Our customers load machine tools and presses by hand, and want a robot that takes over the heavy parts.
We need a floor-mounted six-axis jointed robot arm; the control cabinet exists already.

1. Carry 30 kg, gripper included, with its centre of gravity up to 100 mm in front of the tool face and 50 mm off its axis.
2. Reach 1856 mm from the base's turning axis to the wrist centre, and serve stations through 310° round the base.
3. Joint speeds of at least 150°/s for the arm and 200°/s for the wrist, over two shifts a day.
4. Return to a taught point, from the same side, within 0.1 mm.
5. The front 700 mm of the straightened arm must enter a machine hatch 250 mm square.
6. Mass 228 kg, for which the customers' mounts are approved.
7. Floor plates have four M16 threads on a 300 mm square and two 12 mm dowels at opposite corners of a 230 x 350 mm rectangle, on the same centre. Tool face to ISO 9409-1-50-4-M6.
8. Cabinet cables end in heavy-duty plugs of sizes 24B and 16B. A 6 mm air tube must be led up the arm.
9. IP54, 5 to 40 °C.
10. If the control fails at full speed with the load on, the base rotation must be stopped without help from brakes. What is damaged must be renewable.
11. Cables, wrist drives and grease are serviced with the arm bolted down.
12. 300 arms a year. Aim for a works cost of 12,000 dollars without the cabinet.
13. We are a machine builder. We bore to size only up to 100 mm, and have no furnace for large housings.

## Design

**What the load asks of each joint**

The worst case is the arm stretched out level, held there for a whole shift, so holding torque must stay under the continuous ratings. I split the reach as 183 mm from the base axis to the shoulder, 755 mm to the elbow, and a forearm 892 mm long that lies 220 mm off the elbow axis: 183 + 755 + √(220² + 892²) = 1857 mm. The tool face lies 129 mm beyond the wrist centre.

With the load 100 mm further out, its lever about the shoulder is 1.90 m: 30 × 9.81 × 1.90 = 559 N m. My estimate of the links' own weight adds about 725, so axis 2 must hold some 1285 N m. Axis 3 needs about 530 and axis 5 about 71. Axis 4 also needs about 71, with the wrist bent square. Axis 6 needs 15.

**Keeping the arm light and plain**

A spring balancer or a parallel link would unload axis 2, but a 3 kW servo of 14.3 N m through a 125.21 cycloidal reducer holds 14.3 × 125.21 × 0.8 = 1430 N m. That is enough, and the cost aim decides against more bearings and castings. The lower arm stands on one side only: the reducers' own main bearings carry the tilt, where a forked arm would need a second bearing at each joint.

The forearm can't lie on axis 3, because that joint's reducer and motor fill the space. Lifting it 220 mm leaves room for a hollow drive for axis 4.

Iron has 2.7 times the density of aluminium. Only the base, which doesn't move, is iron. The housings from turret to wrist are A356. At 300 a year, sand patterns suit these hollow shapes better than costly metal moulds. The castings get 1.2° of draft and 2 mm of stock on machined faces. The foundry delivers the load-bearing aluminium in T6, since we can't treat it. Reducer pilots over 100 mm are milled round and gauged before the last pass.

The forearm tube, 100 mm outside with a 7 mm wall, sees roughly 290 N m where it leaves its rear flange: 290,000 / 44,500 = 6.5 MPa. At axis 3's peak it is about 1500 / 530 × 6.5 = 18 MPa, against some 60 that A356-T6 bears in fatigue. Stiffness and a castable wall set its size, not strength.

**The base joint and its stop**

Cables must rise through the middle of axis 1, so its motor stands beside the axis. Under the base's deck a 190 mm motor would find 64 mm of height and lift the whole arm. I put it on the turret, where a 26-tooth pinion drives a 96-tooth gear on the hollow reducer's input. Between motor and turret the ratio is 36.75 × 96/26 = 135.7, so 170°/s asks 3845 rpm of a 4000 rpm motor. The reducer limits the joint to 1176 N m continuous and 2940 peak. I estimate 2600 N m of tilt at full speed and 4250 in an emergency stop, against 3920 and 7840 allowed.

The stretched arm, with gears and rotor, has about 285 kg m². At 170°/s it brings ½ × 285 × 2.97² = 1250 J. A rubber buffer would cost travel, so a steel dog on the turret meets a tapered S355 blade on the base. Once the blade leans, the push sits on the dog's lower edge, 61 mm above the blade's root: 25 × 36² / 4 × 345 / 61 = 46 kN, as S355 plate of this thickness yields at 345 MPa. Motor 1 pushes 22 kN at its peak, so it can't bend the blade by itself. Over 8° the blade takes up 46 kN × 0.21 m × 0.14 = 1350 J. Blade and dog are both screwed on and can be renewed. Axes 2 and 3 stop on polyurethane buffers.

**Getting the wrist through the hatch**

Motors bolted outside the wrist fork would make it 168 + 2 × 118 = 404 mm wide. A motor in the tilting head would need its cables led across the tilt joint, to be flexed through up to 250°. So both 400 W motors lie across the fork, between its cheeks, and each drives a toothed belt under an oval cover. Belt 5 turns a strain-wave reducer on the tilt axis. Belt 6 turns a shaft on that axis, then a mitre pair and the last reducer. The control must cancel the turn that tilting gives to this train.

Axis 4 has a 750 W motor, a 36:48 belt and a hollow 57:1 cycloidal reducer. It gives 145 N m. Its bearings allow 1160 N m of tilt and see about 370 at rest; the peak of axis 3 is still to be tested. Axis 3 has a 2 kW motor at 121:1, for 600 N m. Axis 5 gives 82 N m and axis 6 gives 44.

All gears and belts sit ahead of their reducers, which divides their play.

**Screws on aluminium**

A class 12.9 M12 screw clamps with about 75 kN. Its head alone would press on 111 mm² of the arm, at 675 MPa. A 5 mm ring of hard plate under all twelve heads spreads this to about 76 MPa. Friction then carries 12 × 75 × 0.15 × 0.065 = 8.8 kN m, over twice the joint's 4 kN m peak. The outputs of reducers 3 to 5 and the fork's neck get such rings too. A pilot centres each of these joints and one diamond pin clocks it, so the two don't fight.

**Cables, seals and grease**

Power and signal sockets sit on one plate at the rear, with the harness grip behind it, so they come out together. The harness takes a slack turn under the deck and rises through a 49 mm sleeve. At axes 2 and 3 it leaves a grip on the axis and hangs in a free U, so it is only twisted. The air tube ends in a union on the elbow. Slim plugs part the four wrist cables, and pass one by one through the 25 mm sleeve of axis 4.

The floor cover, connector plate, elbow cover and wrist covers sit on machined faces and get 1 mm rubber gaskets. The hood and the battery hatch meet cast faces and get thicker foam. Reducers 1 to 3 have plugs to fill, vent and drain them. Bearings on aluminium shafts stay tight at 0 °C: the largest has 0.03 mm of interference and loses 80 × 0.000012 × 20 = 0.019.

**Building it**

The centre gear goes onto reducer 1, that goes under the turret, and the turret goes onto the base. Motor 1, drive 2 and the lower arm follow. Elbow and wrist are built aside and screwed on whole. The harness comes in with the base's rear plate, before motor 1, and the hood goes on before the lower arm. The wrist plugs and the elbow cover come last, then zeroing with keys and pins in notches and holes.

**Check against the brief**

1. Load: met on estimated link masses. Axis 2 is closest, at 1285 of 1430 N m, which the weighed links must confirm.
2. Reach and sweep: met, 1857 mm and 350°.
3. Speeds: met, 170°/s for the arm, and 350, 230 and 230°/s in the wrist. The motors then turn at up to 3845 of 4000 rpm on axes 1 and 2, 3428 of 5000 on axis 3 and 4433 of 6000 in the wrist. Life over two shifts a day is to be tested.
4. Repeatability: to be tested. The first gears' teeth are each 0.1 mm thin, which gives 0.2 / 96 / 36.75 × 1857 = 0.1 mm of lost motion at full reach when a point is approached from the other side.
5. Hatch: met, 220 mm over the covers and 148 high at the forearm tube's flange.
6. Mass: missed. My estimate by link comes to 250 kg, 22 over. Before release the base must be cast in A356-T6 too, which takes 50 − 50 / 2.7 = 31 kg off its 50 or so; up to 9 of these may go back into the stronger stop of point 10 and thicker walls, as its deck, screw seats and threads have to be worked out for the softer metal. The arm must then be weighed, since my estimate may be out by more than 9 kg.
7. Floor and tool faces: met. The foot has four 18 mm holes on a 300 mm square and two 12 H7 holes at opposite corners of 230 x 350 mm; the flange has four M6 on a 50 mm circle, a 63 mm spigot and a 31.5 mm recess.
8. Plugs and air: met, with 24B and 16B sockets and a 6 mm tube from the rear plate to the elbow.
9. IP54 and temperature: to be tested.
10. Stop: missed. Even with the motor cut off, the blade's 1350 J are only 8% above my estimate of 1250, and a failed control may leave the motor pushing at its peak. It then adds 22 kN × 0.21 m × 0.14 = 650 J, and the 1900 J together are more than the blade takes up within 8°. So the blade must be widened until it takes up more than that, the dog, the screws and the castings must be made to hold its greater push, the main bearings of all six reducers must be checked for it, and the stop must be tested before release. The blade is spent in the process.
11. Service: met by the rear plate, wrist plugs and grease plugs, but the twelve screws in the forearm tube's rear flange need an angle driver. It stays open for the base's own earth wire, which ends under the deck, hard to reach from the rear: its lug must move into the connector box.
12. Cost: not costed, so the 12,000 dollars aren't shown; castings, bought parts and our hours must be added up before release. Two shared motor types, one cover pattern for both sides, sand patterns and no balancer serve it.
13. Shop limits: met for heat treatment, by the foundry. Not shown for bores: those up to 210 mm must be milled to H7, within 0.035 to 0.046 mm by size, and a gauged trial must prove that our machines hold it.

The changes in points 6, 10 and 11 are not yet in the model: it still has the iron base and the narrower blade, with the dog, screws and castings that go with them, and the earth lug under the deck.

Two more points are unsettled. The free cable loops reach about 480 mm out from the arm's middle plane on one side, and the customers must be asked whether they have room there. The cables in axis 4 twist about 350° a metre, close to the 360 they are rated for, and their length is only roughly known. It must be measured: if it is under 0.5 m, it must grow, or the 178° each way of axis 4 must be cut.

design.py (build123d, millimetres) builds the pieces and their assembly, and ends with product, the parts list, where each made piece names the folder of its shop programs. Its other words: bodies: what moves as one, the first standing still; joins: how the copies of a body hold; joints: a tree, each at 0 in the pose drawn; couples: gears, screws, belts and cables; cables: drawn only; order: each copy with the way it comes from, and how far; show: about six seconds of the product at work; stands: false if it is held, hung or bolted down; mounted: what a wall, door or bench holds; yearly: how many are made in a year; spec: the ratings, loads, sizes and flows of such a product; drives: what moves each axis; tools: tool points with their payload; unit: two parts of one bought reducer or screw; tolerances: datums, sizes and fits that matter, by piece. Part 1 of 5:

FILE: design.py
"""Six-axis industrial robot, 30 kg payload, 1856 mm reach."""
from functools import cache
from math import acos, copysign, cos, hypot, pi, radians, sin, sqrt, tan
from typing import NamedTuple

from build123d import *


UP, DOWN = Vector(0, 0, 1), Vector(0, 0, -1)
NEAR, FAR = Vector(0, -1, 0), Vector(0, 1, 0)
FRONT, REAR = Vector(1, 0, 0), Vector(-1, 0, 0)
ORIGIN = Vector(0, 0, 0)

# ---------------------------------------------------------------- kinds of sizes


class BoltCircle(NamedTuple):
    """A circle of screws: pitch diameter, count, thread, angle of the first."""
    d: float
    count: int
    size: int
    first: float = 0


class Turned(NamedTuple):
    """A round shape along z: where it starts, then (diameter, up to z) for each step outside and inside."""
    start: float
    outside: list
    bore: list = []
    edge: float = 0.5


class Seat(NamedTuple):
    """A round machined floor, open toward `way` for `rise`; `cored` is the hole that it has before."""
    name: str
    way: Vector
    floor: Vector
    d: float
    rise: float
    cored: float = 0
    fit: bool = False


class Taper(NamedTuple):
    """The lead-in of a bore of `d` that an O-ring is pushed into; it opens toward `way`, and the mouth is cleared for `rise`."""
    name: str
    way: Vector
    mouth: Vector
    d: float
    rise: float


class Flat(NamedTuple):
    """A machined floor of any outline at `level`, open toward `way` for `rise`."""
    name: str
    way: Vector
    level: float
    outline: list
    rise: float


class Holes(NamedTuple):
    """Holes that open toward `way`. Kinds: drill, tap, tap through, ream, counterbore, countersink."""
    name: str
    way: Vector
    mouths: list
    d: float
    depth: float
    kind: str = "drill"
    fine: float = 0  # the pitch of a thread that isn't coarse

    @property
    def pitch(self):
        return self.fine or PITCH.get(self.d, 0)


class Reducer(NamedTuple):
    """Diameters, and depths behind the output face."""
    output: float
    front: float
    flange: float
    rear: float
    case_from: float
    flange_from: float
    flange_to: float
    case_to: float
    length: float
    hollow: float
    case_screws: BoltCircle
    output_screws: BoltCircle
    ratio: float
    dowel: tuple = ()  # radius, diameter
    ring: tuple = ()  # bore and cord of the O-ring in the output face
    grooved: bool = False  # for an O-ring in the rear pilot
    disc: float = 0  # depth of a strain-wave unit's output bearing
    outlet: tuple = ()  # where the old grease leaves the output face


class Servo(NamedTuple):
    frame: float
    flange: float
    screws: BoltCircle
    pilot: float
    shoulder: float
    shaft: float
    shaft_length: float
    end_thread: int
    stator_to: float
    brake_to: float
    length: float
    encoder: float
    power_plug: tuple  # centre, the way its mouth looks, diameter, length
    encoder_plug: tuple
    tapped: bool = False  # the flange has threads in place of plain holes


class Pulley(NamedTuple):
    teeth: int
    bore: float
    length: float
    hub: float


class Socket(NamedTuple):
    """A heavy-duty bulkhead housing: its place on the plate, and its lengths."""
    at: tuple
    length: float
    hood: float
    cutout: tuple
    holes: tuple


class Grip(NamedTuple):
    """A split block that grips cables: they pass `stand` above its foot, between two screws `span` apart."""
    width: float
    height: float
    stand: float
    span: float


class Pillar(NamedTuple):
    """A hexagon pillar with a stud, `threads` long, at its foot; the thread in its top is 4 longer."""
    size: int
    across: float
    length: float
    threads: float


class Tab(NamedTuple):
    """A bracket's end, which runs along `way` to the outer corner `heel`, and is bent out from there toward the far side for `length`."""
    heel: Vector
    way: Vector
    length: float

    def back(self, distance):
        return self.heel - self.way * distance


def rect(u0, u1, v0, v1, r=0):
    """Outlines are corners (u, v, radius): (x, y) seen along z, (x, z) along y, (y, z) along x."""
    return [(u0, v0, r), (u1, v0, r), (u1, v1, r), (u0, v1, r)]


def about(u, v, width, height, r=0):
    return rect(u - width / 2, u + width / 2, v - height / 2, v + height / 2, r)


def spot(way, level, u=0, v=0):
    """The point (u, v) of an outline that lies square to `way` at `level`."""
    return Vector(level, u, v) if way.X else Vector(u, level, v) if way.Y else Vector(u, v, level)


def spots(way, level, places):
    return [spot(way, level, u, v) for u, v in places]


def ring(circle, u=0, v=0):
    turns = [radians(circle.first + 360 * k / circle.count) for k in range(circle.count)]
    return [(u + circle.d / 2 * cos(t), v + circle.d / 2 * sin(t)) for t in turns]


def grid(u, v, du, dv):
    return [(u + i * du / 2, v + j * dv / 2) for i, j in ((-1, -1), (1, -1), (1, 1), (-1, 1))]


def turn(outline, angle, at=(0, 0)):
    """An outline turned about the origin, which then lies at `at`."""
    c, s = cos(radians(angle)), sin(radians(angle))
    return [(at[0] + u * c - v * s, at[1] + u * s + v * c, *r) for u, v, *r in outline]


# ---------------------------------------------------------------- shop standards

DRAFT = 1.2  # degrees, on all sand castings
STOCK = 2  # on cast faces that are machined
LEAD_IN = 0.8  # chamfer at the mouth of a pilot bore
TAPER_ANGLE, TAPER_LENGTH = 20, 2  # lead-in for an O-ring, ISO 3601-2; its edges are rounded by hand
TAPER_FLARE = TAPER_LENGTH * tan(radians(TAPER_ANGLE))
FIT = 0.04  # play of a pilot or shaft in its H7 bore
CLOSE_FIT = 0.02  # the same for the h7 spigots of motors and reducers, and for an outer ring that floats; bores over 100 are gauged before their last pass
CAP_PLAY = 0.16
BEARING_PRESS, SHAFT_PRESS = 0.02, 0.01  # an outer ring in its M7 bore in aluminium; an inner ring on its k5 seat
LIGHT_PRESS = {50: 0.02, 80: 0.03}  # an inner ring of this bore on aluminium, which is still tight at 0 C; such bearings have C3 clearance
END_PLAY = 0.1  # of an inner ring between its shoulder and the piece that keeps it there
RUN = 0.1  # play of the moving parts in a bought unit
GASKET_SHEET, GASKET = 1, 0.8  # as cut, and as squeezed
SEAL_WASHER = 1
PITCH, FINE = {3: 0.5, 4: 0.7, 5: 0.8, 6: 1, 8: 1.25, 10: 1.5, 12: 1.75, 16: 2}, 1
PLUG_THREAD, PLUG_LENGTH, PLUG_SUNK = 10, 8, 0.5  # DIN 906, M10 x 1 taper
ZERO_KEY = 6  # with an axis at zero, a key or pin of this size goes into a notch or hole on each side of its joint
# A piece that a pilot centres is clocked by a diamond pin. Its two lands lie across the radius, so that its holes may differ by 0.075 in their distance from the pilot
DIAMOND_PINS = {10: (10, 10), 8: (9, 8), 6: (6, 5), 4: (5, 7)}  # diameter: lengths of the shank, which is pressed home in a casting's blind hole, and of the head
DIAMOND_PRESS, DIAMOND_PLAY = 0.02, 0.03  # interference of the shank (p6) and play of the head, both in H7 holes
DIAMOND_LAND, DIAMOND_WAIST = 0.2, 0.8  # width of a land, and thickness along the radius, in diameters
CLEAR = {3: 3.4, 4: 4.5, 5: 5.5, 6: 6.6, 8: 9, 10: 11, 12: 13.5, 16: 18}
HEAD = {3: (5.5, 2.5), 4: (7, 3), 5: (8.5, 4), 6: (10, 5), 8: (13, 6), 10: (16, 8), 12: (18, 10)}  # ISO 4762: across, key
KEY = {12: (4, 1.8), 14: (5, 2.3), 19: (6, 2.8), 22: (6, 2.8)}  # DIN 6885: width, depth in the hub


def pilot(d):
    """The h7 spigot of a bought unit for a bore of d."""
    return d - CLOSE_FIT


def ports(name, way, mouths, depth):
    return Holes(name, way, mouths, PLUG_THREAD, depth, "tap through", FINE)


def notch(way, face, inner, outer, angle=0, at=(0, 0)):
    """A zero notch in the face at level `face`, between two radii about `at`"""
    return Flat("zero notch", way, face - sum(way) * ZERO_KEY, turn(rect(inner, outer, -ZERO_KEY / 2, ZERO_KEY / 2, 2.8), angle, at), ZERO_KEY)


def motor_pilot(n, face, d, at=(0, 0)):
    """Roughed and chamfered from the motor's side, then finished in one set-up with the reducer's pilot, so that the two are in line."""
    return [Seat(f"motor {n} lead-in", FAR, spot(FAR, face - 3, *at), d - 0.6, 3, MOTOR_CORE, True),
            Seat(f"motor {n} pilot", NEAR, spot(NEAR, face + 1, *at), d, MOTOR_WALL[n] + 1, MOTOR_CORE)]


# ---------------------------------------------------------------- axes

SHOULDER_AHEAD, SHOULDER_HEIGHT = 183, 525
ARM_LENGTH, ELBOW_OFFSET, FOREARM_LENGTH, FLANGE_AHEAD = 755, 220, 892, 129
SHOULDER = Vector(SHOULDER_AHEAD, 0, SHOULDER_HEIGHT)
ELBOW = SHOULDER + UP * ARM_LENGTH
FOREARM = ELBOW + UP * ELBOW_OFFSET
WRIST = FOREARM + FRONT * FOREARM_LENGTH
AXIS_2 = (SHOULDER_AHEAD, SHOULDER_HEIGHT)

# ---------------------------------------------------------------- bought drives

R1 = Reducer(185, 210, 250, 210, 6, 20, 50, 66, 73, 71, BoltCircle(232, 12, 10, 26), BoltCircle(150, 9, 12), 35.75, (58, 10), (76, 3), True, outlet=(-14, -79))
R2 = Reducer(172, 202, 238, 202, 6, 22, 48, 92, 104, 38, BoltCircle(220, 12, 10, 15), BoltCircle(130, 12, 12, 15), 125.21, (40, 10), (100, 3), True, outlet=(0, -36))
R3 = Reducer(128, 152, 183, 152, 5, 15, 35, 60, 70, 38, BoltCircle(168, 12, 8, 15), BoltCircle(90, 12, 10, 15), 121, (29, 8), (69, 3), True, outlet=(0, -26))
R4 = Reducer(112, 118, 142, 118, 7, 19, 33, 61, 56, 33, BoltCircle(130, 12, 5, 15), BoltCircle(82, 12, 6, 15), 57, (30, 6))
R5 = Reducer(64, 86, 107, 72, 5, 24, 32, 35, 31, 0, BoltCircle(96, 8, 5, 22.5), BoltCircle(48, 8, 6, 22.5), 80, (11, 6), (58, 1.5), disc=19)
R6 = Reducer(56, 72, 90, 68, 4, 18, 28, 48, 44, 0, BoltCircle(81, 8, 4, 22.5), BoltCircle(44, 8, 5, 22.5), 80, (22, 4), grooved=True, disc=18)
S3000 = Servo(130, 12, BoltCircle(145, 4, 8, 45), 110, 6, 22, 55, 8, 130, 165, 190, 90, ((80, 0, -147), NEAR, 26, 25), ((80, 0, -178), NEAR, 18, 20))
S2000 = Servo(130, 12, BoltCircle(145, 4, 8, 45), 110, 6, 22, 55, 8, 95, 135, 160, 90, ((97, 0, -113), DOWN, 34, 25), ((56, 0, -146), DOWN, 18, 14))
S750 = Servo(80, 10, BoltCircle(90, 4, 6, 45), 70, 3, 19, 30, 5, 70, 98, 118, 48, ((34, 0, -108), NEAR, 19, 30), ((-32, 0, -108), NEAR, 15, 30), True)
S400 = Servo(60, 6, BoltCircle(70, 4, 4, 45), 50, 3, 14, 30, 5, 66, 94, 118, 36, ((24, 0, -106), NEAR, 12, 10), ((-24, 0, -106), NEAR, 12, 10))
MOTOR_RING, MOTOR_CORD, CASE_CORD = 118, 2.5, 2.5  # O-rings
# New grease goes in on the motor's side of reducers 1 to 3, and drives the old through the reducer and out at a plug on its output side
GREASE_WAY, OUTLET_RING = 9, (12, 2.5)
MOTOR_CORE, MOTOR_WALL = 104, {2: 22, 3: 18}
CASE_GROOVE = (2, 3.4, 8)  # in the rear pilot of a reducer: depth, width, middle behind the flange
INPUT_2_LENGTH, INPUT_3_LENGTH = 101, 72  # from the motor's flange to the end of the input gear

# Cable grips and their brackets
BASE_GRIP, MOTOR_GRIP, LOOP_GRIP, GRIP_T = (84, 44), (30, 54), Grip(68, 66, 44, 56), 16
STAY_T, GRIP_END = 5, 12  # the brackets' steel; how far a bracket goes on past the middle of its grip


def strip(end, way, starts):
    """The corners (x, z) of a bracket's slanted strip, which runs along `way` to `end`; its two edges begin at the x of `starts`."""
    ends = [end + way.cross(FAR) * side * LOOP_GRIP.width / 2 for side in (-1, 1)]
    first, last = ((x, p.Z + (x - p.X) * way.Z / way.X, 15) for p, x in zip(ends, starts))
    return [first, *[(p.X, p.Z, 0) for p in ends], last]


def grip_holes(at, way, up):
    return [Holes("grip", up, [at - up * LOOP_GRIP.stand + way.cross(up) * side * LOOP_GRIP.span / 2 for side in (-1, 1)], 5, STAY_T, "tap through")]


# ---------------------------------------------------------------- base

FOOT, FOOT_HEIGHT = rect(-182, 182, -198, 198, 30), 34
ANCHORS, FLOOR_DOWELS = grid(0, 0, 300, 300), [(-115, -175), (115, 175)]  # for M16 cap screws on ISO 7092 washers; two 12 H7 holes locate the foot
DATUM_PADS = [(rect(-140, 89, -202, 202, 4), 24), (rect(150, 199, -100, 100, 4), 32)]
PEDESTAL_R, PEDESTAL_TOP, PEDESTAL_BORE = 197, 158, 185
PEDESTAL_RIB, RIB_WIDTH = [(188, 20), (201.5, 20), (201.5, 26), (193.5, 150), (188, 150)], 9
BOX_REAR, BOX_SIDE, BOX_STEP = -323, 110, -228
BOX_TIERS = [(-150, BOX_SIDE, 137), (BOX_STEP, BOX_SIDE, 155), (BOX_STEP, BOX_SIDE - 5, 195)]  # front, half width, top
# A bent blade slides out of its channel on the far side. Foot, channel and the bosses under its screws
BLADE_X, STOP_T, BLADE_SEAT, BLADE_FOOT, BLADE_ROOT, BLADE_TIP, BLADE_TOP = -210.5, 25, 72, (150, 28), 36, 12, 176
BLADE_SCREWS, BLADE_BOSS, CHANNEL = [(BLADE_X, -63), (BLADE_X, 63)], (28, 32), rect(-240, -140, -84, 130, 4)  # a boss: diameter, depth under the seat
DECK_UNDER, DECK_TOP, R1_FACE, PILOT_DEPTH = 64, 80, 80, 4  # deck that carries reducer 1
BOSS_TOP = R1_FACE + PILOT_DEPTH + STOCK
FLOOR_OPENING, FLOOR_COVER_D, FLOOR_COVER_T, FLOOR_RECESS = 270, 304, 2, 7
FLOOR_SCREWS = BoltCircle(288, 6, 5, 30)
BOX_OPENING = rect(-86, 86, 25, 147, 10)
PLATE, PLATE_T = rect(-104, 104, 9, 160, 6), 4
PLATE_FACE = BOX_REAR - GASKET - PLATE_T
PLATE_SCREWS = [(y, z) for y in (-96, 96) for z in (20, 85, 150)] + [(0, 16), (0, 154)]
SOCKETS = {"power": Socket((0, 126), 140, 120, (112, 35), (130, 32)), "signal": Socket((25, 64), 113, 93, (86, 35), (103, 32))}  # sizes 24B and 16B
SOCKET_WIDTH, SOCKET_HEIGHT = 43, 31
AIR_INLET, EARTH_STUD, TAB_FOOT = (-52, 86), (-52, 40), (-96, 51)
PLATE_FIXINGS = PLATE_SCREWS + [TAB_FOOT]
UNION_THREAD, SPACER_HOLE = 14, 5.4
LOCK_WASHER, LUG_T, LUG_BARREL = (5.3, 10, 0.8), 1, (10, 5, 9)  # the barrel: offset, diameter, length
BASE_EARTH, BASE_LOOP = (-40, 38), 34  # under the deck: the earth lug, and the height of the harness's slack turn
# The harness's grip stands on the connector plate and comes out with it, so that a cable is changed with the robot bolted down
GRIP_PILLAR, GRIP_PILLARS = Pillar(5, 8, 80, 7), [(-32, BASE_LOOP), (32, BASE_LOOP)]
# The battery board comes out on a hatch in the far side of the connector box. That wall stays as cast, so the gasket is of closed-cell foam, squeezed by a third
HATCH_X, HATCH_Z, HATCH, HATCH_OPENING, HATCH_HOLES, HATCH_SHEET, HATCH_GAP = -274, 92, (76, 116), (48, 88), (62, 102), 4, 2.6
HATCH_WAY = Vector(0, cos(radians(DRAFT)), sin(radians(DRAFT)))
HATCH_PLANE = Plane((HATCH_X, BOX_SIDE - 3 + (BOX_TIERS[1][2] - HATCH_Z) * tan(radians(DRAFT)), HATCH_Z), FRONT, HATCH_WAY)
BOARD_SIZE, BOARD_HOLES, BOARD_T, SPACER = (80, 40), (72, 32), 1.6, 8
BATTERY_HOLDER, BATTERY_PLUG = (26, 8), (-16, -8)  # on the board
HOLDER_PEGS = turn([(2.75, 6), (49.23, -6)], 180, BATTERY_HOLDER)  # of an AA cell holder
SLEEVE_1 = Turned(0, [(90 - FIT, 6), (55, 146)], [(49, 146)], 1)  # cable sleeve of axis 1
R1_DOWEL = [(R1.dowel[0], 0)]
# The sump of reducer 1 drains along a bead in the deck to the far side of the pedestal
OUTLET_1, OUTLET_BEAD = Vector(R1.outlet[0], -R1.outlet[1], 72), (20, 4)
OUTLET_1_MOUTH = Vector(OUTLET_1.X, 195.5, OUTLET_1.Z)

BASE_CUTS = [
    Flat("foot", DOWN, 0, rect(-340, 210, -213, 213, 10), STOCK),
    Flat("relief in the datum pads", DOWN, 2, rect(-81, 80, -215, 215, 10), 2),
    Seat("floor cover recess", DOWN, UP * FLOOR_RECESS, FLOOR_COVER_D + 2, FLOOR_RECESS, FLOOR_OPENING),
    Seat("under the deck", DOWN, UP * DECK_UNDER, 178, STOCK, 70),
    Holes("anchor", DOWN, spots(UP, 0, ANCHORS), CLEAR[16], FOOT_HEIGHT),
    Holes("floor dowel", DOWN, spots(UP, 0, FLOOR_DOWELS), 12, 16, "ream"),
    Holes("earth", DOWN, [spot(UP, DECK_UNDER, *BASE_EARTH)], 5, 10, "tap"),
    Holes("floor cover", DOWN, spots(UP, FLOOR_RECESS, ring(FLOOR_SCREWS)), 5, 10, "tap through"),
    Seat("boss", UP, UP * (R1_FACE + PILOT_DEPTH), 208, STOCK, 70),
    Seat("reducer 1 pilot", UP, UP * R1_FACE, R1.output, PILOT_DEPTH, 70, True),
    Seat("sleeve recess", UP, UP * (R1_FACE - 6), 90, 6, 70, True),
    Holes("carrier 1", UP, spots(UP, R1_FACE, ring(R1.output_screws)), CLEAR[12], R1_FACE - DECK_UNDER),
    Holes("carrier 1 dowel", UP, spots(UP, R1_FACE, R1_DOWEL), R1.dowel[1], DIAMOND_PINS[10][0], "ream"),
    Holes("anchor washer", UP, spots(UP, FOOT_HEIGHT + 4, ANCHORS), 30, 6, "counterbore"),
    Flat("stop seat", UP, BLADE_SEAT, about(BLADE_X, 0, STOP_T + 2, BLADE_FOOT[0] + 12, 9.5), STOCK),
    notch(UP, PEDESTAL_TOP, PEDESTAL_BORE + 3, PEDESTAL_R + 3, 90),
    Flat("rear face", REAR, BOX_REAR, rect(-122, 122, -10, 205, 10), 8),
    Holes("grease outlet", UP, [spot(UP, R1_FACE, OUTLET_1.X, OUTLET_1.Y)], 8, R1_FACE - OUTLET_1.Z),
]
BASE_JIG = [
    Holes("connector plate", REAR, spots(REAR, BOX_REAR, PLATE_FIXINGS), 5, 9, "tap"),
    Holes("stop blade", UP, spots(UP, BLADE_SEAT, BLADE_SCREWS), 12, 20, "tap"),
    Holes("grease plug", FAR, [OUTLET_1_MOUTH], PLUG_THREAD, 12, "tap", FINE),
    Holes("grease way", FAR, [OUTLET_1_MOUTH], GREASE_WAY, OUTLET_1_MOUTH.Y - OUTLET_1.Y + 6),
]
# The casting is screwed down by these to be milled; they are plugged afterwards
TOOLING = ports("tooling", UP, spots(UP, DECK_TOP, ring(BoltCircle(240, 6, 8))), DECK_TOP - DECK_UNDER + STOCK)
HATCH_SCREWS = Holes("hatch", HATCH_WAY, [HATCH_PLANE.from_local_coords(at) for at in grid(0, 0, *HATCH_HOLES)], 4, 18, "tap through")
BLADE_CUTS = [Holes("screw", UP, spots(UP, BLADE_SEAT + BLADE_FOOT[1], BLADE_SCREWS), CLEAR[12], BLADE_FOOT[1])]
HATCH_CUTS = [Holes("board spacer", UP, spots(UP, PLATE_T, turn(grid(0, 0, *BOARD_HOLES), 90)), SPACER_HOLE, PLATE_T)]
PLATE_HOLES = [
    Holes("socket", REAR, spots(REAR, PLATE_FACE, [p for socket in SOCKETS.values() for p in grid(*socket.at, *socket.holes)]), 4, PLATE_T, "tap through"),
    Holes("earth stud", REAR, spots(REAR, PLATE_FACE, [EARTH_STUD]), 5, PLATE_T, "tap through"),
    Holes("grip pillar", REAR, spots(REAR, PLATE_FACE, GRIP_PILLARS), GRIP_PILLAR.size, PLATE_T, "tap through"),
]

# ---------------------------------------------------------------- turret

GEAR_MODULE, PINION_TEETH, GEAR_TEETH, BACKLASH = 2, 26, 96, 0.1  # first stage of axis 1
MOTOR_1_ANGLE, MOTOR_1_FACE = 131, 222
GEAR_CENTRES = GEAR_MODULE * (PINION_TEETH + GEAR_TEETH) / 2
MOTOR_1 = (GEAR_CENTRES * cos(radians(MOTOR_1_ANGLE)), GEAR_CENTRES * sin(radians(MOTOR_1_ANGLE)))
GEAR_UNDER, GEAR_WIDTH, GEAR_SCREWS = 168, 20, BoltCircle(88, 6, 6)
CENTRE_GEAR = Turned(0, [(GEAR_MODULE * (GEAR_TEETH + 2), GEAR_WIDTH)], [(76, 10), (168, GEAR_WIDTH)])
PINION_WIDTH = 24
PINION = Turned(0, [(GEAR_MODULE * (PINION_TEETH + 2), PINION_WIDTH), (36, 50)], [(S3000.shaft, 50)])
GEAR_BEARING, GEAR_BEARING_AT = (70, 90, 10), 192  # 6814
SLEEVE_SEAL, SLEEVE_SEAL_AT = (55, 70, 8), 205
R1_SEAT, RING_SKIRT, RING_UNDER = R1_FACE + R1.flange_to, 161, BLADE_TOP + 3
RING = [(0, R1_SEAT - STOCK), (130, R1_SEAT - STOCK), (130, RING_SKIRT), (195, RING_SKIRT), (195, RING_UNDER), (212, RING_UNDER), (212, 213, 16), (0, 213)]
RING_TOP, WELL_FLOOR, WELL_RIM, TOWER_TOP, NECK_SIDE = 211, 208, 306, 345, -78
SHELF = [(-188, 203, 2), (194, 203, 2), (194, 268, 12), (54, 343, 10), (-77, 343, 2), (-80, 333, 0), (-188, 306, 3)]
SHELF_SIDE, SHELF_CORNER = -211, 26
SHELF_POCKET = [(-177, 212, 8), (-26, 212, 6), (-16, 224, 6), (6, 224, 6), (16, 212, 6), (150, 212, 8), (150, 278, 8), (48, 333, 8), (-8, 333, 6), (-12, 316, 6), (-80, 316, 6), (-177, 292, 8)]
SIDE_COVER, SIDE_COVER_T = [(-188, 203, 1), (168, 203, 1), (168, 281, 2), (54, 343, 8), (0, 343, 1), (-2, 339, 1), (-56, 339, 2), (-188, 306, 2)], 4
SIDE_SCREWS, SIDE_PLUG = [(159, 274), (-27, 326)], (-5, 213)
WELL = [(-188, 203, 3), (140, 203, 3), (140, TOWER_TOP - 6, 3), (66, TOWER_TOP - 6, 3), (66, WELL_RIM - 4, 6), (-188, WELL_RIM - 4, 3)]
WELL_FAR, WELL_NEAR = 185, -62
PLATE_FRAME, FRAME_FACE, FRAME_RIM = (-10, 245, 150, 84), 213, 12  # round the rating plate; the casting lies on it to be milled
GABLE = [(-100, 300, 6), (125, 300, 6), (125, 408, 6), (-16, 408, 10), (-100, 341, 6)]
NECK = [(200, 77, 192, 110), (470, 77, 307, 40)]  # height, rear, front, far side
NECK_PANEL = [(76, 340, 2), (146, 314, 2), (156, 376, 2), (106, 390, 2)]
NECK_WEDGE, NECK_BOSS = [(120, 285, 5), (171, 265, 5), (171, 312, 5), (120, 307, 5)], about(216, 382, 22, 22, 10.5)
NECK_STRIP = [(66, 322, 2), (142, 292, 2), (145.5, 318, 2), (77, 343, 2)]
DOG_X, DOG_UNDER, DOG_BOSS, DOG_BOSS_SIDE = 206.5, 160, rect(190, 216, RING_UNDER, 207, 9), 60
# The dog is of hard plate, and stays straight under the 65 kN that the blade bears at most; its head is let into the boss
DOG_TIP, DOG_ROOT, DOG_HEAD, DOG_SCREWS = 11, 17, (90, 12), [(DOG_X, -34), (DOG_X, 34)]
DOG_SEAT = RING_UNDER + DOG_HEAD[1]
HUB_R, HUB_FACE, OUTPUT_FACE, MOTOR_2_FACE = 138, -79, -85, 46
R2_SEAT = OUTPUT_FACE + R2.flange_to
ZERO_2 = (128, -79)  # radius and angle of the zero pin
# An eye bolt DIN 580 M16 on the hub lifts the robot; it hangs nearly plumb with axis 2 at 20 and axis 3 at -75
EYE_PAD, EYE = rect(163, 203, 650, 668, 6), Vector(SHOULDER_AHEAD, -22, 669)
JUNCTION_BOX, BOX_T = (-252, -205, -125, 208, 289), 3  # rear, near, far, bottom, top
JUNCTION_RIB, JUNCTION_SCREWS = rect(-208, -180, 214, 283, 3), [(-200, 220), (-200, 277)]
BRACKET_X, BRACKET_PAD, BRACKET_SCREWS = -39, 341, [(-58, -190), (-20, -190)]
BUFFER_D, BUFFER_H = 36, 22
REAR_BUFFER, FRONT_BUFFER = Vector(-155, -150, 312), Vector(195, -150, 240)
TURRET_ENTRY = (98, 112)
ENTRY, ENTRY_T, ENTRY_HOLES, ENTRY_WINDOW = 76, 15, 64, 52  # cable entry frames
MOTOR_GRIP_AT, MOTOR_GRIP_SCREWS = Vector(-19, -6, 288), [(-27, -26), (-11, -26)]  # holds the leads of motor 1
# The loop of axis 2 leaves its grip on the axis and along it, beyond the motor's end
LOOP_2_CORNER, LOOP_2_BEND, LOOP_2_GRIP = Vector(TURRET_ENTRY[0], 275, 410), SHOULDER + FAR * 275, SHOULDER + FAR * 324
LOOP_2_WAY = (LOOP_2_BEND - LOOP_2_CORNER).normalized()
TURRET_BRACKET, TURRET_BRACKET_SCREWS = (68, 126, 156, 298), [(80, 168), (108, 168)]  # rear, front and near edge of its foot; near face of its upright
TURRET_TAB = Tab(SHOULDER + FAR * TURRET_BRACKET[3] - LOOP_2_WAY * LOOP_GRIP.stand, LOOP_2_WAY, LOOP_2_GRIP.Y + GRIP_END - TURRET_BRACKET[3])
TOWER_ROOF, TOWER_PAD, GRIP_BOSS = 18, rect(66, 126, 140, 180, 6), rect(-34, -4, -56, -19, 4)
HOOD_SCREWS = [(-174, -44), (-174, 110), (-20, -47), (46, 173)]
# The hood stands on four faced posts and squeezes its foam by 3.5: by a fifth to a half, where the cast rim lies 1.5 low or high
HOOD_SEAT, HOOD_FOAM, HOOD_POST = WELL_RIM + 6.5, 10, 12
HOOD_SKIRT = [(-188, -58, 9), (58, -58, 16), (58, WELL_FAR, 10), (-188, WELL_FAR, 60)]
HOOD_DOME, HOOD_LEDGE, HOOD_TOP, HOOD_WALL = [(-157, -35, 56), (52, -35, 56), (52, 170, 56), (-157, 170, 34)], 362, 419, 5
HOOD_LUG, HOOD_BROW = (-196, -30, 14), [(34, HOOD_TOP + 4), (45, HOOD_TOP - 13, 10), (70, HOOD_TOP - 19), (70, HOOD_TOP + 4)]  # the dome's front falls away under the shoulder
GREASE_1 = [(20, 82), (-80, -28)]  # fill and vent; the outlet is in the base
GREASE_2 = ring(BoltCircle(170, 4, 10), *AXIS_2)  # fill and vent, for floor, wall or ceiling; the outlet is under the arm's cap

TURRET_CUTS = [
    Seat("reducer 1 face", DOWN, UP * R1_SEAT, 266, STOCK, 204),
    Seat("reducer 1 pilot", DOWN, UP * (R1_SEAT + 21), R1.rear, 21, 204, True),
    Seat("centre boss", DOWN, UP * (GEAR_BEARING_AT - 1), 112, STOCK, 58),
    Seat("gear bearing", DOWN, UP * (GEAR_BEARING_AT + 10.5), GEAR_BEARING[1], 11.5, 58, True),
    Seat("bearing relief", DOWN, UP * (GEAR_BEARING_AT + 12), 82, 1.5, 58),
    Seat("sleeve seal", DOWN, UP * (SLEEVE_SEAL_AT + 8), SLEEVE_SEAL[1], 9, 58, True),
    Holes("case 1", DOWN, spots(UP, R1_SEAT, ring(R1.case_screws)), 10, 23, "tap"),
    Flat("dog pocket", DOWN, DOG_SEAT, rect(DOG_X - STOP_T / 2 - 4.5, 226, -DOG_HEAD[0] / 2 - 0.2, DOG_HEAD[0] / 2 + 0.2, 4.3), DOG_SEAT - RING_SKIRT),
    Holes("dog", DOWN, spots(UP, DOG_SEAT, DOG_SCREWS), 8, 19, "tap through"),
    notch(DOWN, RING_SKIRT, PEDESTAL_BORE + 3, PEDESTAL_R + 3, 90),
    Flat("motor 1 face", UP, MOTOR_1_FACE, about(*MOTOR_1, 138, 138, 14), STOCK),
    Seat("motor 1 pilot", UP, spot(UP, MOTOR_1_FACE - 7, *MOTOR_1), S3000.pilot, 7, 66, True),
    Holes("motor 1", UP, spots(UP, MOTOR_1_FACE, ring(S3000.screws, *MOTOR_1)), 8, 16, "tap"),
    Holes("hood post", UP, spots(UP, HOOD_SEAT + STOCK, HOOD_SCREWS), HOOD_POST + 2, STOCK, "counterbore"),
    Flat("bracket pad", UP, BRACKET_PAD, rect(-90, -1, -228, -168, 9.5), 4),
    Holes("bracket", UP, spots(UP, BRACKET_PAD, BRACKET_SCREWS), 6, 11, "tap"),
    Seat("rear buffer face", UP, REAR_BUFFER, BUFFER_D + 2, 9),
    Holes("rear buffer", UP, [REAR_BUFFER], 8, 18, "tap through"),
    Seat("hub face", NEAR, spot(NEAR, HUB_FACE, *AXIS_2), 2 * HUB_R + 4, STOCK, 232),
    Seat("reducer 2 face", NEAR, spot(NEAR, R2_SEAT, *AXIS_2), R2.flange + 4, R2_SEAT - HUB_FACE, 196),
    Seat("reducer 2 pilot", NEAR, spot(NEAR, R2_SEAT + 21, *AXIS_2), R2.rear, 21, 196, True),
    Holes("case 2", NEAR, spots(NEAR, R2_SEAT, ring(R2.case_screws, *AXIS_2)), 10, 22, "tap"),
    notch(NEAR, HUB_FACE, ZERO_2[0] - 4, ZERO_2[0] + 7, ZERO_2[1], AXIS_2),
    Flat("side cover face", NEAR, SHELF_SIDE, rect(-200, 200, 192, 356, 10), STOCK),
    Holes("side cover", NEAR, spots(NEAR, SHELF_SIDE, SIDE_SCREWS), 4, 10, "tap"),
    Holes("side plug", NEAR, spots(NEAR, SHELF_SIDE, [SIDE_PLUG]), 10, 14, "tap"),
    Seat("motor 2 face", FAR, spot(FAR, MOTOR_2_FACE, *AXIS_2), 206, 13, MOTOR_CORE),
    *motor_pilot(2, MOTOR_2_FACE, S3000.pilot, AXIS_2),
    Holes("motor 2", FAR, spots(FAR, MOTOR_2_FACE, ring(S3000.screws, *AXIS_2)), 8, 15, "tap"),
    ports("grease 2", FAR, spots(FAR, MOTOR_2_FACE, GREASE_2), MOTOR_WALL[2]),
]
TURRET_JIG = [
    Holes("hood", UP, spots(UP, HOOD_SEAT, HOOD_SCREWS), 6, 16, "tap"),
    Holes("cable entry", UP, spots(UP, TOWER_TOP, grid(*TURRET_ENTRY, ENTRY_HOLES, ENTRY_HOLES)), 5, 12, "tap"),
    Holes("loop bracket", UP, spots(UP, TOWER_TOP, TURRET_BRACKET_SCREWS), 6, 14, "tap"),
    Holes("cable grip", UP, spots(UP, MOTOR_GRIP_AT.Z, MOTOR_GRIP_SCREWS), 5, 11, "tap"),
    Holes("eye bolt", UP, [EYE], 16, 28, "tap"),
    ports("grease 1", UP, spots(UP, WELL_FLOOR, GREASE_1), 12),
    Holes("front buffer", FRONT, [FRONT_BUFFER + FRONT], 8, 18, "tap"),
    Holes("junction box", NEAR, spots(NEAR, JUNCTION_BOX[1] + BOX_T, JUNCTION_SCREWS), 4, 10, "tap"),
]
TURRET_BRACKET_CUTS = grip_holes(LOOP_2_GRIP, FAR, LOOP_2_WAY)
HOOD_CUTS = [
    Flat("seat", DOWN, HOOD_SEAT, rect(-225, 68, -68, 195, 10), STOCK),
    Seat("room over the encoder", DOWN, spot(UP, HOOD_TOP - HOOD_WALL + 1.5, *MOTOR_1), S3000.encoder + 8, 1.5),
    Holes("screw", DOWN, spots(UP, HOOD_SEAT, HOOD_SCREWS), CLEAR[6], HOOD_LEDGE - HOOD_SEAT - 16),
    Holes("screw head", UP, spots(UP, HOOD_LEDGE, HOOD_SCREWS), 11, 18, "counterbore"),
    Holes("hose lug", UP, [spot(UP, HOOD_LEDGE, *HOOD_LUG[:2])], 10, 16, "tap"),
]
DOG_CUTS = [
    Holes("screw", DOWN, spots(UP, RING_UNDER, DOG_SCREWS), CLEAR[8], DOG_HEAD[1]),
    Holes("screw head", DOWN, spots(UP, RING_UNDER, DOG_SCREWS), 18, CLEAR[8], "countersink"),
]

# ---------------------------------------------------------------- lower arm, about axis 2

ARM_INNER = OUTPUT_FACE + PILOT_DEPTH
HUB_SEAT = ARM_INNER - 1.5  # the inner face is milled round both hubs
ARM = [(-111, -111, 110), (111, -111, 110), (111, 14, 60), (88, 75, 300), (70, 215, 900), (62, 590, 600), (76, 680, 150), (95, 722, 80),
       (95, 850, 94), (-95, 850, 94), (-95, 740, 100), (-90, 700, 150), (-112, 570, 900), (-123, 280, 2000), (-108, 70, 300), (-111, 20, 100)]
ARM_SIDE = [(-198, -120), (-162, 860)]  # (y, z) of the outer face
ARM_EDGE, ARM_WALL, ARM_FLANGE = 16, 9, 23
ARM_ROOM = [(-105, 160, 12), (66, 171, 12), (60, 240, 100), (53, 566, 12), (-101, 580, 12), (-113, 290, 500)]
ARM_RELIEF, RELIEF_DEPTH = [(-155, 683, 4), (-59, 603, 12), (-79, 444, 12), (-155, 444, 4)], 23  # in the inner rear edge, for the elbow at its upper stop
RELIEF_WALL = [(-155, 695, 4), (-50, 607, 20), (-71, 435, 20), (-155, 435, 4)]
LOWER_POCKET = [(-86, -86, 85), (86, -86, 85), (86, 15, 60), (42, 160, 18), (-76, 147, 18), (-86, 10, 100)]
UPPER_POCKET = [(-60, 815, 59), (60, 815, 59), (60, 750, 100), (42, 577, 20), (-84, 592, 20), (-60, 745, 100)]
POCKET_RAMP = [(-42, 700, 4), (-40, 580, 4), (14, 575, 4), (26, 696, 4)]
LOWER_FLOOR, UPPER_FLOOR, R2_HEADS, R3_HEADS = -120, -114, -101, -99
ELBOW_HUB_R = 103
ARM_LUGS = [([(60, 309, 2), (91, 296, 2), (68, 238, 2), (55, 238, 2)], 75), ([(-110, 400, 2), (-122, 398, 4), (-128, 355, 4), (-110, 353, 2)], 70),
            (rect(50, 71, 530, 573, 3), 65), ([(55, 620, 2), (79, 622, 3), (72, 660, 2), (55, 660, 2)], 60),
            ([(-119, 764, 2), (-70, 764, 2), (-45, 828, 2), (-119, 818, 2)], 40)]  # outline, depth
LUG_FACET = (rect(-117, -80, 766, 812, 2), -120, rect(-88, -80, 774, 780, 2), -134)  # on the last lug: foot and ridge
CLAMPS = [(Vector(-19, -198, 189), 8, 1), (Vector(-22, -198, 548), 10, 3)]  # middle of the pad's face, saddle above it, slope of the pad
CLAMP_PAD, CLAMP_SPAN, CLAMP_WIDTH, CLAMP_R, CLAMP_T = (62, 38), 44, 16, 10, 2
CLAMP_END, CLAMP_HEIGHT, CLAMP_CROWN = CLAMP_SPAN / 2 + 6, 20, 8.5
ARM_ENTRIES, ARM_EARTH = [(-5, 250), (-5, 500)], (-22, 197)
ENTRY_FACES = [rect(-46, 36, 186, 328, 10), rect(-46, 36, 422, 541, 10)]
OUTRIGGER_Y, OUTRIGGER_FOOT, OUTRIGGER_SCREWS = 60, 32, [(-20, 22), (20, 22)]  # each holds a loop's end clear of the castings that it sweeps past
CAP_CORD, CAP_GROOVE = 2, (1.5, 2.65, 3)  # an O-ring holds each cap; its groove: depth below the bore, width, start
LOWER_CAP_D, UPPER_CAP_D = 166, 114
CAP_HEIGHT = 16
LOWER_CAP = Turned(0, [(LOWER_CAP_D - CAP_PLAY, CAP_HEIGHT)], [(158, 13), (0, CAP_HEIGHT)], 1)
UPPER_CAP = Turned(0, [(UPPER_CAP_D - CAP_PLAY, 13), (30, CAP_HEIGHT)], [(107, 11), (0, CAP_HEIGHT)], 1)
CAP_VENT = Holes("vent", UP, [UP * CAP_HEIGHT], 3, 6, "tap through")  # lets the air out, and takes a puller
# Hard rings spread the screw heads of reducers 2 to 5, so that the aluminium bears under 150 MPa: bore, diameter, thickness
LOAD_RINGS = {2: (100, LOWER_CAP_D - 1, 5), 3: (64, UPPER_CAP_D - 1, 5), 4: (68, 93.4, 2.5), 5: (34, 58.8, 2.5)}
# A steel bar below axis 3 meets one elbow buffer at each end; two dowels take the blow
BAR_ANGLES, BAR_INNER, BAR_OUTER, BAR_T = (168, -85), 119, 152, 25
BAR_SCREWS, BAR_DOWELS = ([turn([((BAR_INNER + BAR_OUTER) / 2, 0)], angle, (0, ARM_LENGTH))[0] for angle in angles] for angles in ((-120, -68), (-106, -82)))
ZERO_3 = (108, -75)  # radius and angle of the zero pin
CAP_PANEL = [(-17, 40, 4.5), (17, 40, 4.5), (31, 70, 4.5), (0, 78, 30), (-31, 70, 4.5)]
ENTRY_FACE = ARM_INNER - STOCK

ZERO_PINS = Holes("zero pin", FAR, spots(FAR, HUB_SEAT, [turn([(r, 0)], angle, (0, z))[0] for (r, angle), z in ((ZERO_2, 0), (ZERO_3, ARM_LENGTH))]), ZERO_KEY, HUB_SEAT - UPPER_FLOOR + 1, "ream")
ARM_PILOTS = [
    Seat("reducer 2 pilot", FAR, FAR * OUTPUT_FACE, R2.output, HUB_SEAT - OUTPUT_FACE, 0, True),
    Seat("reducer 3 pilot", FAR, spot(FAR, OUTPUT_FACE, 0, ARM_LENGTH), R3.output, HUB_SEAT - OUTPUT_FACE, 0, True),
    Holes("carrier 2", FAR, spots(FAR, OUTPUT_FACE, ring(R2.output_screws)), CLEAR[12], OUTPUT_FACE - R2_HEADS),
    Holes("carrier 3", FAR, spots(FAR, OUTPUT_FACE, ring(R3.output_screws, 0, ARM_LENGTH)), CLEAR[10], OUTPUT_FACE - R3_HEADS),
    Holes("carrier 2 dowel", FAR, [spot(FAR, OUTPUT_FACE, R2.dowel[0], 0)], R2.dowel[1], 11, "ream"),
    Holes("carrier 3 dowel", FAR, [spot(FAR, OUTPUT_FACE, R3.dowel[0], ARM_LENGTH)], R3.dowel[1], 9, "ream"),
]
ARM_CUTS = [
    Seat("shoulder face", FAR, FAR * HUB_SEAT, 2 * HUB_R + 4, ARM_INNER - HUB_SEAT, R2.output - 4),
    Seat("elbow face", FAR, spot(FAR, HUB_SEAT, 0, ARM_LENGTH), 2 * BAR_OUTER + 4, ARM_INNER - HUB_SEAT, R3.output - 4),
    *[Flat("cable entry face", FAR, ENTRY_FACE, outline, STOCK) for outline in ENTRY_FACES],
    Holes("cable entry", FAR, spots(FAR, ENTRY_FACE, [p for at in ARM_ENTRIES for p in grid(*at, ENTRY_HOLES, ENTRY_HOLES)]), 5, ARM_WALL, "tap through"),
    Holes("outrigger", FAR, spots(FAR, ENTRY_FACE, [(x + u, z + side * (LOOP_GRIP.stand + v)) for (x, z), side in zip(ARM_ENTRIES, (1, -1)) for u, v in OUTRIGGER_SCREWS]), 6, ARM_WALL, "tap through"),
    Holes("earth", FAR, [spot(FAR, ENTRY_FACE, *ARM_EARTH)], 5, ARM_WALL, "tap through"),
    Holes("stop bar", FAR, spots(FAR, HUB_SEAT, BAR_SCREWS), 10, 18, "tap"),
    Holes("stop dowel", FAR, spots(FAR, HUB_SEAT, BAR_DOWELS), 12, 19, "ream"),
    ZERO_PINS,
    Seat("lower cap", NEAR, FAR * R2_HEADS, LOWER_CAP_D, R2_HEADS - LOWER_FLOOR + 5, 0, True),
    Seat("upper cap", NEAR, spot(NEAR, R3_HEADS, 0, ARM_LENGTH), UPPER_CAP_D, R3_HEADS - UPPER_FLOOR + 5, 0, True),
    Taper("lower cap lead-in", NEAR, FAR * LOWER_FLOOR, LOWER_CAP_D, 5),
    Taper("upper cap lead-in", NEAR, spot(NEAR, UPPER_FLOOR, 0, ARM_LENGTH), UPPER_CAP_D, 5),
    ports("grease outlet 2", NEAR, [spot(NEAR, R2_HEADS, *R2.outlet)], OUTPUT_FACE - R2_HEADS),
    ports("grease outlet 3", NEAR, [spot(NEAR, R3_HEADS, *R3.outlet) + UP * ARM_LENGTH], OUTPUT_FACE - R3_HEADS),
    *[Holes("hose clamp", NEAR, spots(NEAR, at.Y, grid(at.X, at.Z, CLAMP_SPAN, 2 * above)), 4, 9, "tap") for at, above, _ in CLAMPS],
]

BAR_CUTS = [
    Holes("screw", FAR, spots(FAR, HUB_SEAT + BAR_T, BAR_SCREWS), CLEAR[10], BAR_T),
    Holes("screw head", FAR, spots(FAR, HUB_SEAT + BAR_T, BAR_SCREWS), 17.5, 11, "counterbore"),
    Holes("dowel", FAR, spots(FAR, HUB_SEAT + BAR_T, BAR_DOWELS), 12, BAR_T + 1, "ream"),
]
OUTRIGGER_CUTS = grip_holes(Vector(0, -LOOP_GRIP.stand, OUTRIGGER_Y - ENTRY_FACE), UP, NEAR)
LOWER_CAP_CUTS = [Flat("panel", UP, CAP_HEIGHT - 0.5, turn(CAP_PANEL, angle), 0.5) for angle in (0, 120, 240)]

# ---------------------------------------------------------------- elbow, about axis 3

ELBOW_BOX = [(49, 309, 7), (196, 309, 10), (202, 288, 20), (202, 117, 38), (118, 117, 4), (49, 161, 4)]
ELBOW_NEAR, ELBOW_FAR, ELBOW_REAR, MOTOR_3_FACE = -100, 74, 51, 6
ELBOW_CHIN, BUFFER_BOSS = [(112, 150, 3), (112, 86, 3), (178, 86, 40), (200, 121, 10), (200, 150, 3)], rect(98, 117, 84, 150, 4)
ELBOW_GUSSET = [(20, 100, 3), (20, -60, 3), (66, -78, 3), (200, 112, 3), (200, 130, 3), (104, 130, 3), (80, 100, 3)]
ELBOW_STEP = [(70, 121, 3), (70, 24, 3), (138, 24, 3), (190, 100, 3), (190, 121, 3)]
ELBOW_BEAM, BEAM_END, ELBOW_BLOCK = [(-104, 80, 3), (75, 80, 3), (75, 109, 3), (38, 109, 3), (35, 112, 3), (-104, 112, 3)], rect(-105, -75, 79, 113, 4), rect(-117, -90, -27, 7, 3)
ZERO_LUG = turn(rect(95, ZERO_3[0] + 7, -8, 8, 3), ZERO_3[1])
BELT_CASE, BELT_CASE_FAR, BULKHEAD = rect(49, 114, 88, 246, 5), 174, (100, 112)
SNOUT_R, SNOUT_FACE, R4_FACE = 79, 237, 241
R3_SEAT, R4_SEAT = OUTPUT_FACE + R3.flange_to, R4_FACE - R4.flange_to
AXIS_4 = (0, ELBOW_OFFSET)
BELT_OPENING = [(-76, 176, 10), (-76, 282, 10), (52, 282, 10), (52, 226, 8), (158, 226, 10), (158, 99, 6), (78, 99, 10), (24, 176, 20)]
BELT_ROOM = [(-90, 168, 8), (-90, 299, 8), (64, 299, 8), (64, 238, 4), (165, 238, 8), (165, 96, 8), (70, 96, 20), (-2, 168, 20)]
ELBOW_COVER = [(-92, 163, 6), (-92, 296, 6), (68, 296, 6), (68, 241, 4), (170, 241, 6), (170, 89, 6), (74, 89, 20), (14, 163, 20)]
ELBOW_COVER_SCREWS = [(-85, 170), (-85, 289), (-12, 289), (61, 289), (150, 234), (163, 164), (163, 95), (86, 94), (-12, 169)]
BELT_PITCH, BELT_WIDTH, BELT_T, TOOTH_LENGTH, PULLEY_FLANGE, LOOSE_FLANGE = 5, 12, 1.8, 14, 2, 3  # HTD 5M
MOTOR_4_PULLEY, INPUT_PULLEY = Pulley(36, S750.shaft, 28, 32), Pulley(48, 34, 25 - END_PLAY, 54)  # the hub of the input pulley keeps its bearing on
MOTOR_PULLEY, WRIST_PULLEY = Pulley(24, S400.shaft, 28, 24), Pulley(32, 14, 18, 26)
MOTOR_4, MOTOR_4_TRAVEL = (119.3, 138), 2  # for a belt of 500; the motor slides so far each way to tension it
CLAMP_PLATE, CLAMP_PLATE_BORE, CLAMP_PLATE_T = 76, 66, 4  # under the screws of motor 4, in the belt room
PULLEY_4_FACE = BULKHEAD[1] - S750.shoulder - MOTOR_4_PULLEY.length
INPUT_BEARING = (50, 65, 7)  # 6810
INPUT_FACE, INPUT_TUBE_LENGTH = 172, 75
PULLEY_PILOT, PILOT_FLOOR = 49, TOOTH_LENGTH + PULLEY_FLANGE
INPUT_TUBE = Turned(0, [(PULLEY_PILOT - FIT, 16 - INPUT_BEARING[2]), (INPUT_BEARING[0] + LIGHT_PRESS[INPUT_BEARING[0]], 16), (54, INPUT_TUBE_LENGTH - 6), (70, INPUT_TUBE_LENGTH)],
                    [(34, INPUT_TUBE_LENGTH - 4), (40, INPUT_TUBE_LENGTH)])
INPUT_TUBE_AT = INPUT_FACE - INPUT_TUBE_LENGTH
INPUT_SCREWS, PULLEY_SCREWS = BoltCircle(62, 4, 4, 45), BoltCircle(42, 6, 4)
SLEEVE_4 = Turned(0, [(32, 174), (46, 177)], [(25, 177)], 1)  # cable sleeve of axis 4
# A guard on three pillars parts the belt from the cables, bears the sleeve's end and carries the wrist plugs
GUARD = [(-62, 186, 6), (28, 186, 6), (64, 131, 6), (118, 131, 6), (118, 223, 6), (44, 223, 6), (26, 232, 6), (12, 264, 6), (-62, 264, 6)]
GUARD_FACE, GUARD_T, PILLARS, PILLAR = 68, 3, [(-52, 196), (-40, 254), (54, 180)], Pillar(4, 7, 30, 7)
PILLAR_SEAT = GUARD_FACE + GUARD_T + PILLAR.length
ELBOW_BUFFERS = [(Vector(98, -61, 110), REAR), (Vector(132, -61, 86), DOWN)]
SMALL_BUFFER_D = 30
ELBOW_ENTRY, SMALL_ENTRY, SMALL_ENTRY_HOLES, SMALL_WINDOW = (76, 205), (44, 70), (32, 58), (24, 40)
AIR_OUTLET = (76, 275)
# Each wrist cable is parted by a slim plug of its own, so that the wrist and belt 4 come off. A plug is 17 across its corners,
# and passes through the sleeve of axis 4 beside the other three cables
WRIST_PLUGS = {name: (88, 206 - 20 * k) for k, name in enumerate(("power 5", "power 6", "encoder 5", "encoder 6"))}
WRIST_PLUG, PLUG_LATCH, PLUG_EARS, PLUG_EAR = (48, 10, 14), (12, 13, 8), [(8, 10), (18, -10)], (8, 3)  # length, width and height of both; the screws (y, z); an ear's width and thickness
# The loop of axis 3 meets its grip on the axis and along it, beyond the motor's end
ELBOW_CABLES = 222
LOOP_3_CORNER, LOOP_3_BEND, LOOP_3_GRIP = Vector(81, ELBOW_CABLES, 108), FAR * ELBOW_CABLES, FAR * 272
LOOP_3_WAY = (LOOP_3_CORNER - LOOP_3_BEND).normalized()
ELBOW_TAB = Tab(FAR * BELT_CASE_FAR - LOOP_3_WAY * (LOOP_GRIP.stand + STAY_T), -LOOP_3_WAY, LOOP_3_GRIP.Y + GRIP_END - BELT_CASE_FAR)
ELBOW_BRACKET = (62, 100, 162)  # rear, front and top edge of its foot
ELBOW_BRACKET_SCREWS = [(81, 104), (81, 150)]
GREASE_3 = [(-76, 0), (0, -76)]  # fill and vent; the outlet is under the arm's cap

ELBOW_CUTS = [
    Seat("hub face", NEAR, FAR * HUB_FACE, 2 * ZERO_3[0] + 20, STOCK, 178),
    Seat("reducer 3 face", NEAR, FAR * R3_SEAT, R3.flange + 4, R3_SEAT - HUB_FACE, 146),
    Seat("reducer 3 pilot", NEAR, FAR * (R3_SEAT + 26), R3.rear, 26, 146, True),
    Holes("case 3", NEAR, spots(NEAR, R3_SEAT, ring(R3.case_screws)), 8, 18, "tap"),
    notch(NEAR, HUB_FACE, ZERO_3[0] - 4, ZERO_3[0] + 12, ZERO_3[1]),
    Flat("motor 3 face", FAR, MOTOR_3_FACE, [(-92, -92, 30), (68, -92, 12), (68, 68, 12), (-92, 68, 12)], STOCK),
    *motor_pilot(3, MOTOR_3_FACE, S2000.pilot),
    Holes("motor 3", FAR, spots(FAR, MOTOR_3_FACE, ring(S2000.screws)), 8, 15, "tap"),
    ports("grease 3", FAR, spots(FAR, MOTOR_3_FACE, GREASE_3), 23),
    *[Holes(f"{end} cable entry", FAR, spots(FAR, BELT_CASE_FAR, [at for at in grid(*ELBOW_ENTRY, *SMALL_ENTRY_HOLES) if side * (at[0] - ELBOW_ENTRY[0]) > 0]), 5, 13, kind)
      for end, side, kind in (("rear", -1, "tap"), ("front", 1, "tap through"))],
    Holes("air union", FAR, [spot(FAR, ELBOW_FAR, *AIR_OUTLET)], UNION_THREAD, 10, "tap through", FINE),
    Holes("loop bracket", FAR, spots(FAR, BELT_CASE_FAR, ELBOW_BRACKET_SCREWS), 6, 13, "tap through"),
    Seat("snout face", FRONT, spot(FRONT, SNOUT_FACE, *AXIS_4), 2 * SNOUT_R + 6, STOCK, 112),
    Seat("reducer 4 face", FRONT, spot(FRONT, R4_SEAT, *AXIS_4), R4.flange + 2, SNOUT_FACE - R4_SEAT, 112),
    Seat("reducer 4 pilot", FRONT, spot(FRONT, 186, *AXIS_4), R4.rear, R4_SEAT - 186, 112, True),
    Seat("input bearing", FRONT, spot(FRONT, BULKHEAD[0] - 1, *AXIS_4), INPUT_BEARING[1], BULKHEAD[1] - BULKHEAD[0] + 5, 59, True),
    notch(FRONT, SNOUT_FACE, SNOUT_R - 5, SNOUT_R + 5, 0, AXIS_4),
    Holes("case 4", FRONT, spots(FRONT, R4_SEAT, ring(R4.case_screws, *AXIS_4)), 5, 13, "tap"),
    Flat("motor 4 face", FRONT, BULKHEAD[1], rect(76.5, 188, 76, 192, 11), 7),
    Seat("motor 4 recess", FRONT, spot(FRONT, BULKHEAD[1] - S750.shoulder, *MOTOR_4), S750.pilot + 2 * MOTOR_4_TRAVEL, S750.shoulder, 62),
    Holes("motor 4", FRONT, spots(FRONT, BULKHEAD[1], ring(S750.screws, *MOTOR_4)), S750.screws.size + 2 * MOTOR_4_TRAVEL, BULKHEAD[1] - BULKHEAD[0]),
    Flat("cover face", REAR, ELBOW_REAR, [(-110, 150, 10), (-110, 322, 10), (186, 322, 10), (186, 76, 10), (56, 76, 10), (4, 150, 10)], 6),
    Holes("pillar seat", REAR, spots(REAR, PILLAR_SEAT - STOCK, PILLARS), 10, STOCK, "counterbore"),
    Holes("pillar", REAR, spots(REAR, PILLAR_SEAT, PILLARS), 4, 9, "tap"),
    Holes("cover", REAR, spots(REAR, ELBOW_REAR, ELBOW_COVER_SCREWS), 4, 10, "tap"),
]
ELBOW_JIG = [*[Holes("buffer", way, [at + way], 8, 14, "tap") for at, way in ELBOW_BUFFERS],
             Holes("tie point", NEAR, [Vector(107, -77, 107), Vector(131, -78, 96)], 4, 5, "tap")]
ELBOW_BRACKET_CUTS = grip_holes(LOOP_3_GRIP, FAR, LOOP_3_WAY)
GUARD_CUTS = [Holes("plug", REAR, spots(REAR, GUARD_FACE, [(y + u, z + v) for y, z in WRIST_PLUGS.values() for u, v in PLUG_EARS]), 3, GUARD_T, "tap through")]
INPUT_TUBE_CUTS = [
    Holes("pulley", DOWN, spots(UP, 0, ring(PULLEY_SCREWS)), 4, 14, "tap"),
    Holes("flange", UP, spots(UP, INPUT_TUBE_LENGTH, ring(INPUT_SCREWS)), CLEAR[4], 6),
]

# ---------------------------------------------------------------- forearm; root and tube along z, the fork about the wrist centre

ROOT_LENGTH, ROOT_FLANGE, ROOT_WAIST, ROOT_WEB, ROOT_RIB, ROOT_BLEND = 68, 16, 66, 12, 13, 3
TUBE_R, TUBE_FLANGE_R, TUBE_FLANGE, TUBE_LENGTH, TUBE_WALL, SPIGOT = 50, 74, 41, 205, 7, 4
TUBE_SCREWS, FORK_SCREWS, FORK_PILOT, CABLE_BORE = BoltCircle(118, 12, 6, 15), BoltCircle(66, 8, 8, 22.5), 84, 44
# The screws of the fork bear on a hard ring (bore, diameter, thickness), in a turned seat of the tube's thick end
TUBE_END, FORK_RING, FORK_RING_SEAT = 24, (48, 81, 3), 82
FORK_RING_AT = TUBE_LENGTH + SPIGOT - TUBE_END
TUBE_SHOULDER = TUBE_LENGTH - 0.3  # stands clear of the fork's neck, so that only the spigot's end bears, under the screws
TUBE_DOWEL, FORK_DOWEL, GROMMET = (TUBE_SCREWS.d / 2, 0), (FORK_SCREWS.d / 2, 0), (48, 14)  # the grommet grips the wrist cables in the fork's neck
ZERO_5, ZERO_5_PIN = (64, 10), 4  # under the far cover
ROOT_AT = FOREARM + FRONT * R4_FACE
TUBE_AT = ROOT_AT + FRONT * ROOT_LENGTH
FORK_NECK = TUBE_AT.X + TUBE_LENGTH - WRIST.X
OVAL_R, OVAL_LENGTH, FORK_SIDE, FORK_GAP, FORK_THROAT, CHEEK_FLOOR, CHEEK_SEAT = 71, 290, 84, 56, -140, 67, 65
COVER_FLANGE, COVER_HEIGHT, COVER_WALL, COVER_BEVEL, OVAL_RIM = 6, 25, 5, 7, 12
MOTOR_5_X, MOTOR_6_X = -184.9, -264.9  # for belts of 510 and 670
MOTOR_PLATE, MOTOR_PLATE_T, PLATE_SLOTS = (62, 98), 5, (28, 82)
PULLEY_FACE = CHEEK_SEAT + S400.shoulder + MOTOR_PULLEY.length
R5_FACE = CHEEK_SEAT - R5.flange_from
TRUNNION_BEARING, BEARING_SEAT = (80, 100, 10), 56  # 6816
OVAL_SCREWS = [(x, way * (OVAL_R - 6)) for x in (-OVAL_LENGTH, -OVAL_LENGTH / 2, 0) for way in (-1, 1)] + [(OVAL_R - 6, 0), (6 - OVAL_LENGTH - OVAL_R, 0)]


def oval(inset=0):
    r = OVAL_R - inset
    return rect(-OVAL_LENGTH - r, r, -r, r, r - 0.5)


ROOT_CUTS = [
    Seat("rear face", DOWN, DOWN * 3, 2 * SNOUT_R + 6, STOCK),
    Seat("reducer 4 pilot", DOWN, ORIGIN, R4.output, 3, 0, True),
    Seat("sleeve recess", DOWN, UP * 3, 46.4, 3),
    Seat("cable bore", DOWN, UP * (ROOT_WEB + STOCK + 1), 30, ROOT_WEB),
    Holes("output 4", DOWN, spots(UP, 0, ring(R4.output_screws)), CLEAR[6], ROOT_WEB + STOCK),
    Holes("output 4 dowel", DOWN, [Vector(R4.dowel[0], 0, 0)], R4.dowel[1], 6, "ream"),
    notch(DOWN, -3, SNOUT_R - 5, SNOUT_R + 5),
    Seat("front face", UP, UP * ROOT_LENGTH, 2 * SNOUT_R, STOCK, 96),
    Seat("tube pilot", UP, UP * (ROOT_LENGTH - SPIGOT - 1), 2 * TUBE_R, SPIGOT + 1, 94, True),
    Seat("screw face", UP, UP * ROOT_WEB, 94, STOCK + 3, 30),
    Holes("tube", UP, spots(UP, ROOT_LENGTH, ring(TUBE_SCREWS)), 6, 14, "tap"),
    Holes("tube dowel", UP, [spot(UP, ROOT_LENGTH, *TUBE_DOWEL)], 6, DIAMOND_PINS[6][0], "ream"),
]
TUBE_CUTS = [
    Holes("root", DOWN, spots(UP, 0, ring(TUBE_SCREWS)), CLEAR[6], TUBE_FLANGE - 6),
    Holes("root screw head", UP, spots(UP, TUBE_FLANGE, ring(TUBE_SCREWS)), 13, 8, "counterbore"),
    Holes("fork", UP, spots(UP, TUBE_LENGTH + SPIGOT, ring(FORK_SCREWS)), CLEAR[8], TUBE_END + STOCK),
    Seat("load ring seat", DOWN, UP * FORK_RING_AT, FORK_RING_SEAT, STOCK + 3, CABLE_BORE),
    Holes("root dowel", DOWN, [spot(UP, 0, *TUBE_DOWEL)], 6, 6, "ream"),
    Holes("fork dowel", UP, [spot(UP, TUBE_LENGTH + SPIGOT, *FORK_DOWEL)], 6, 6, "ream"),
]
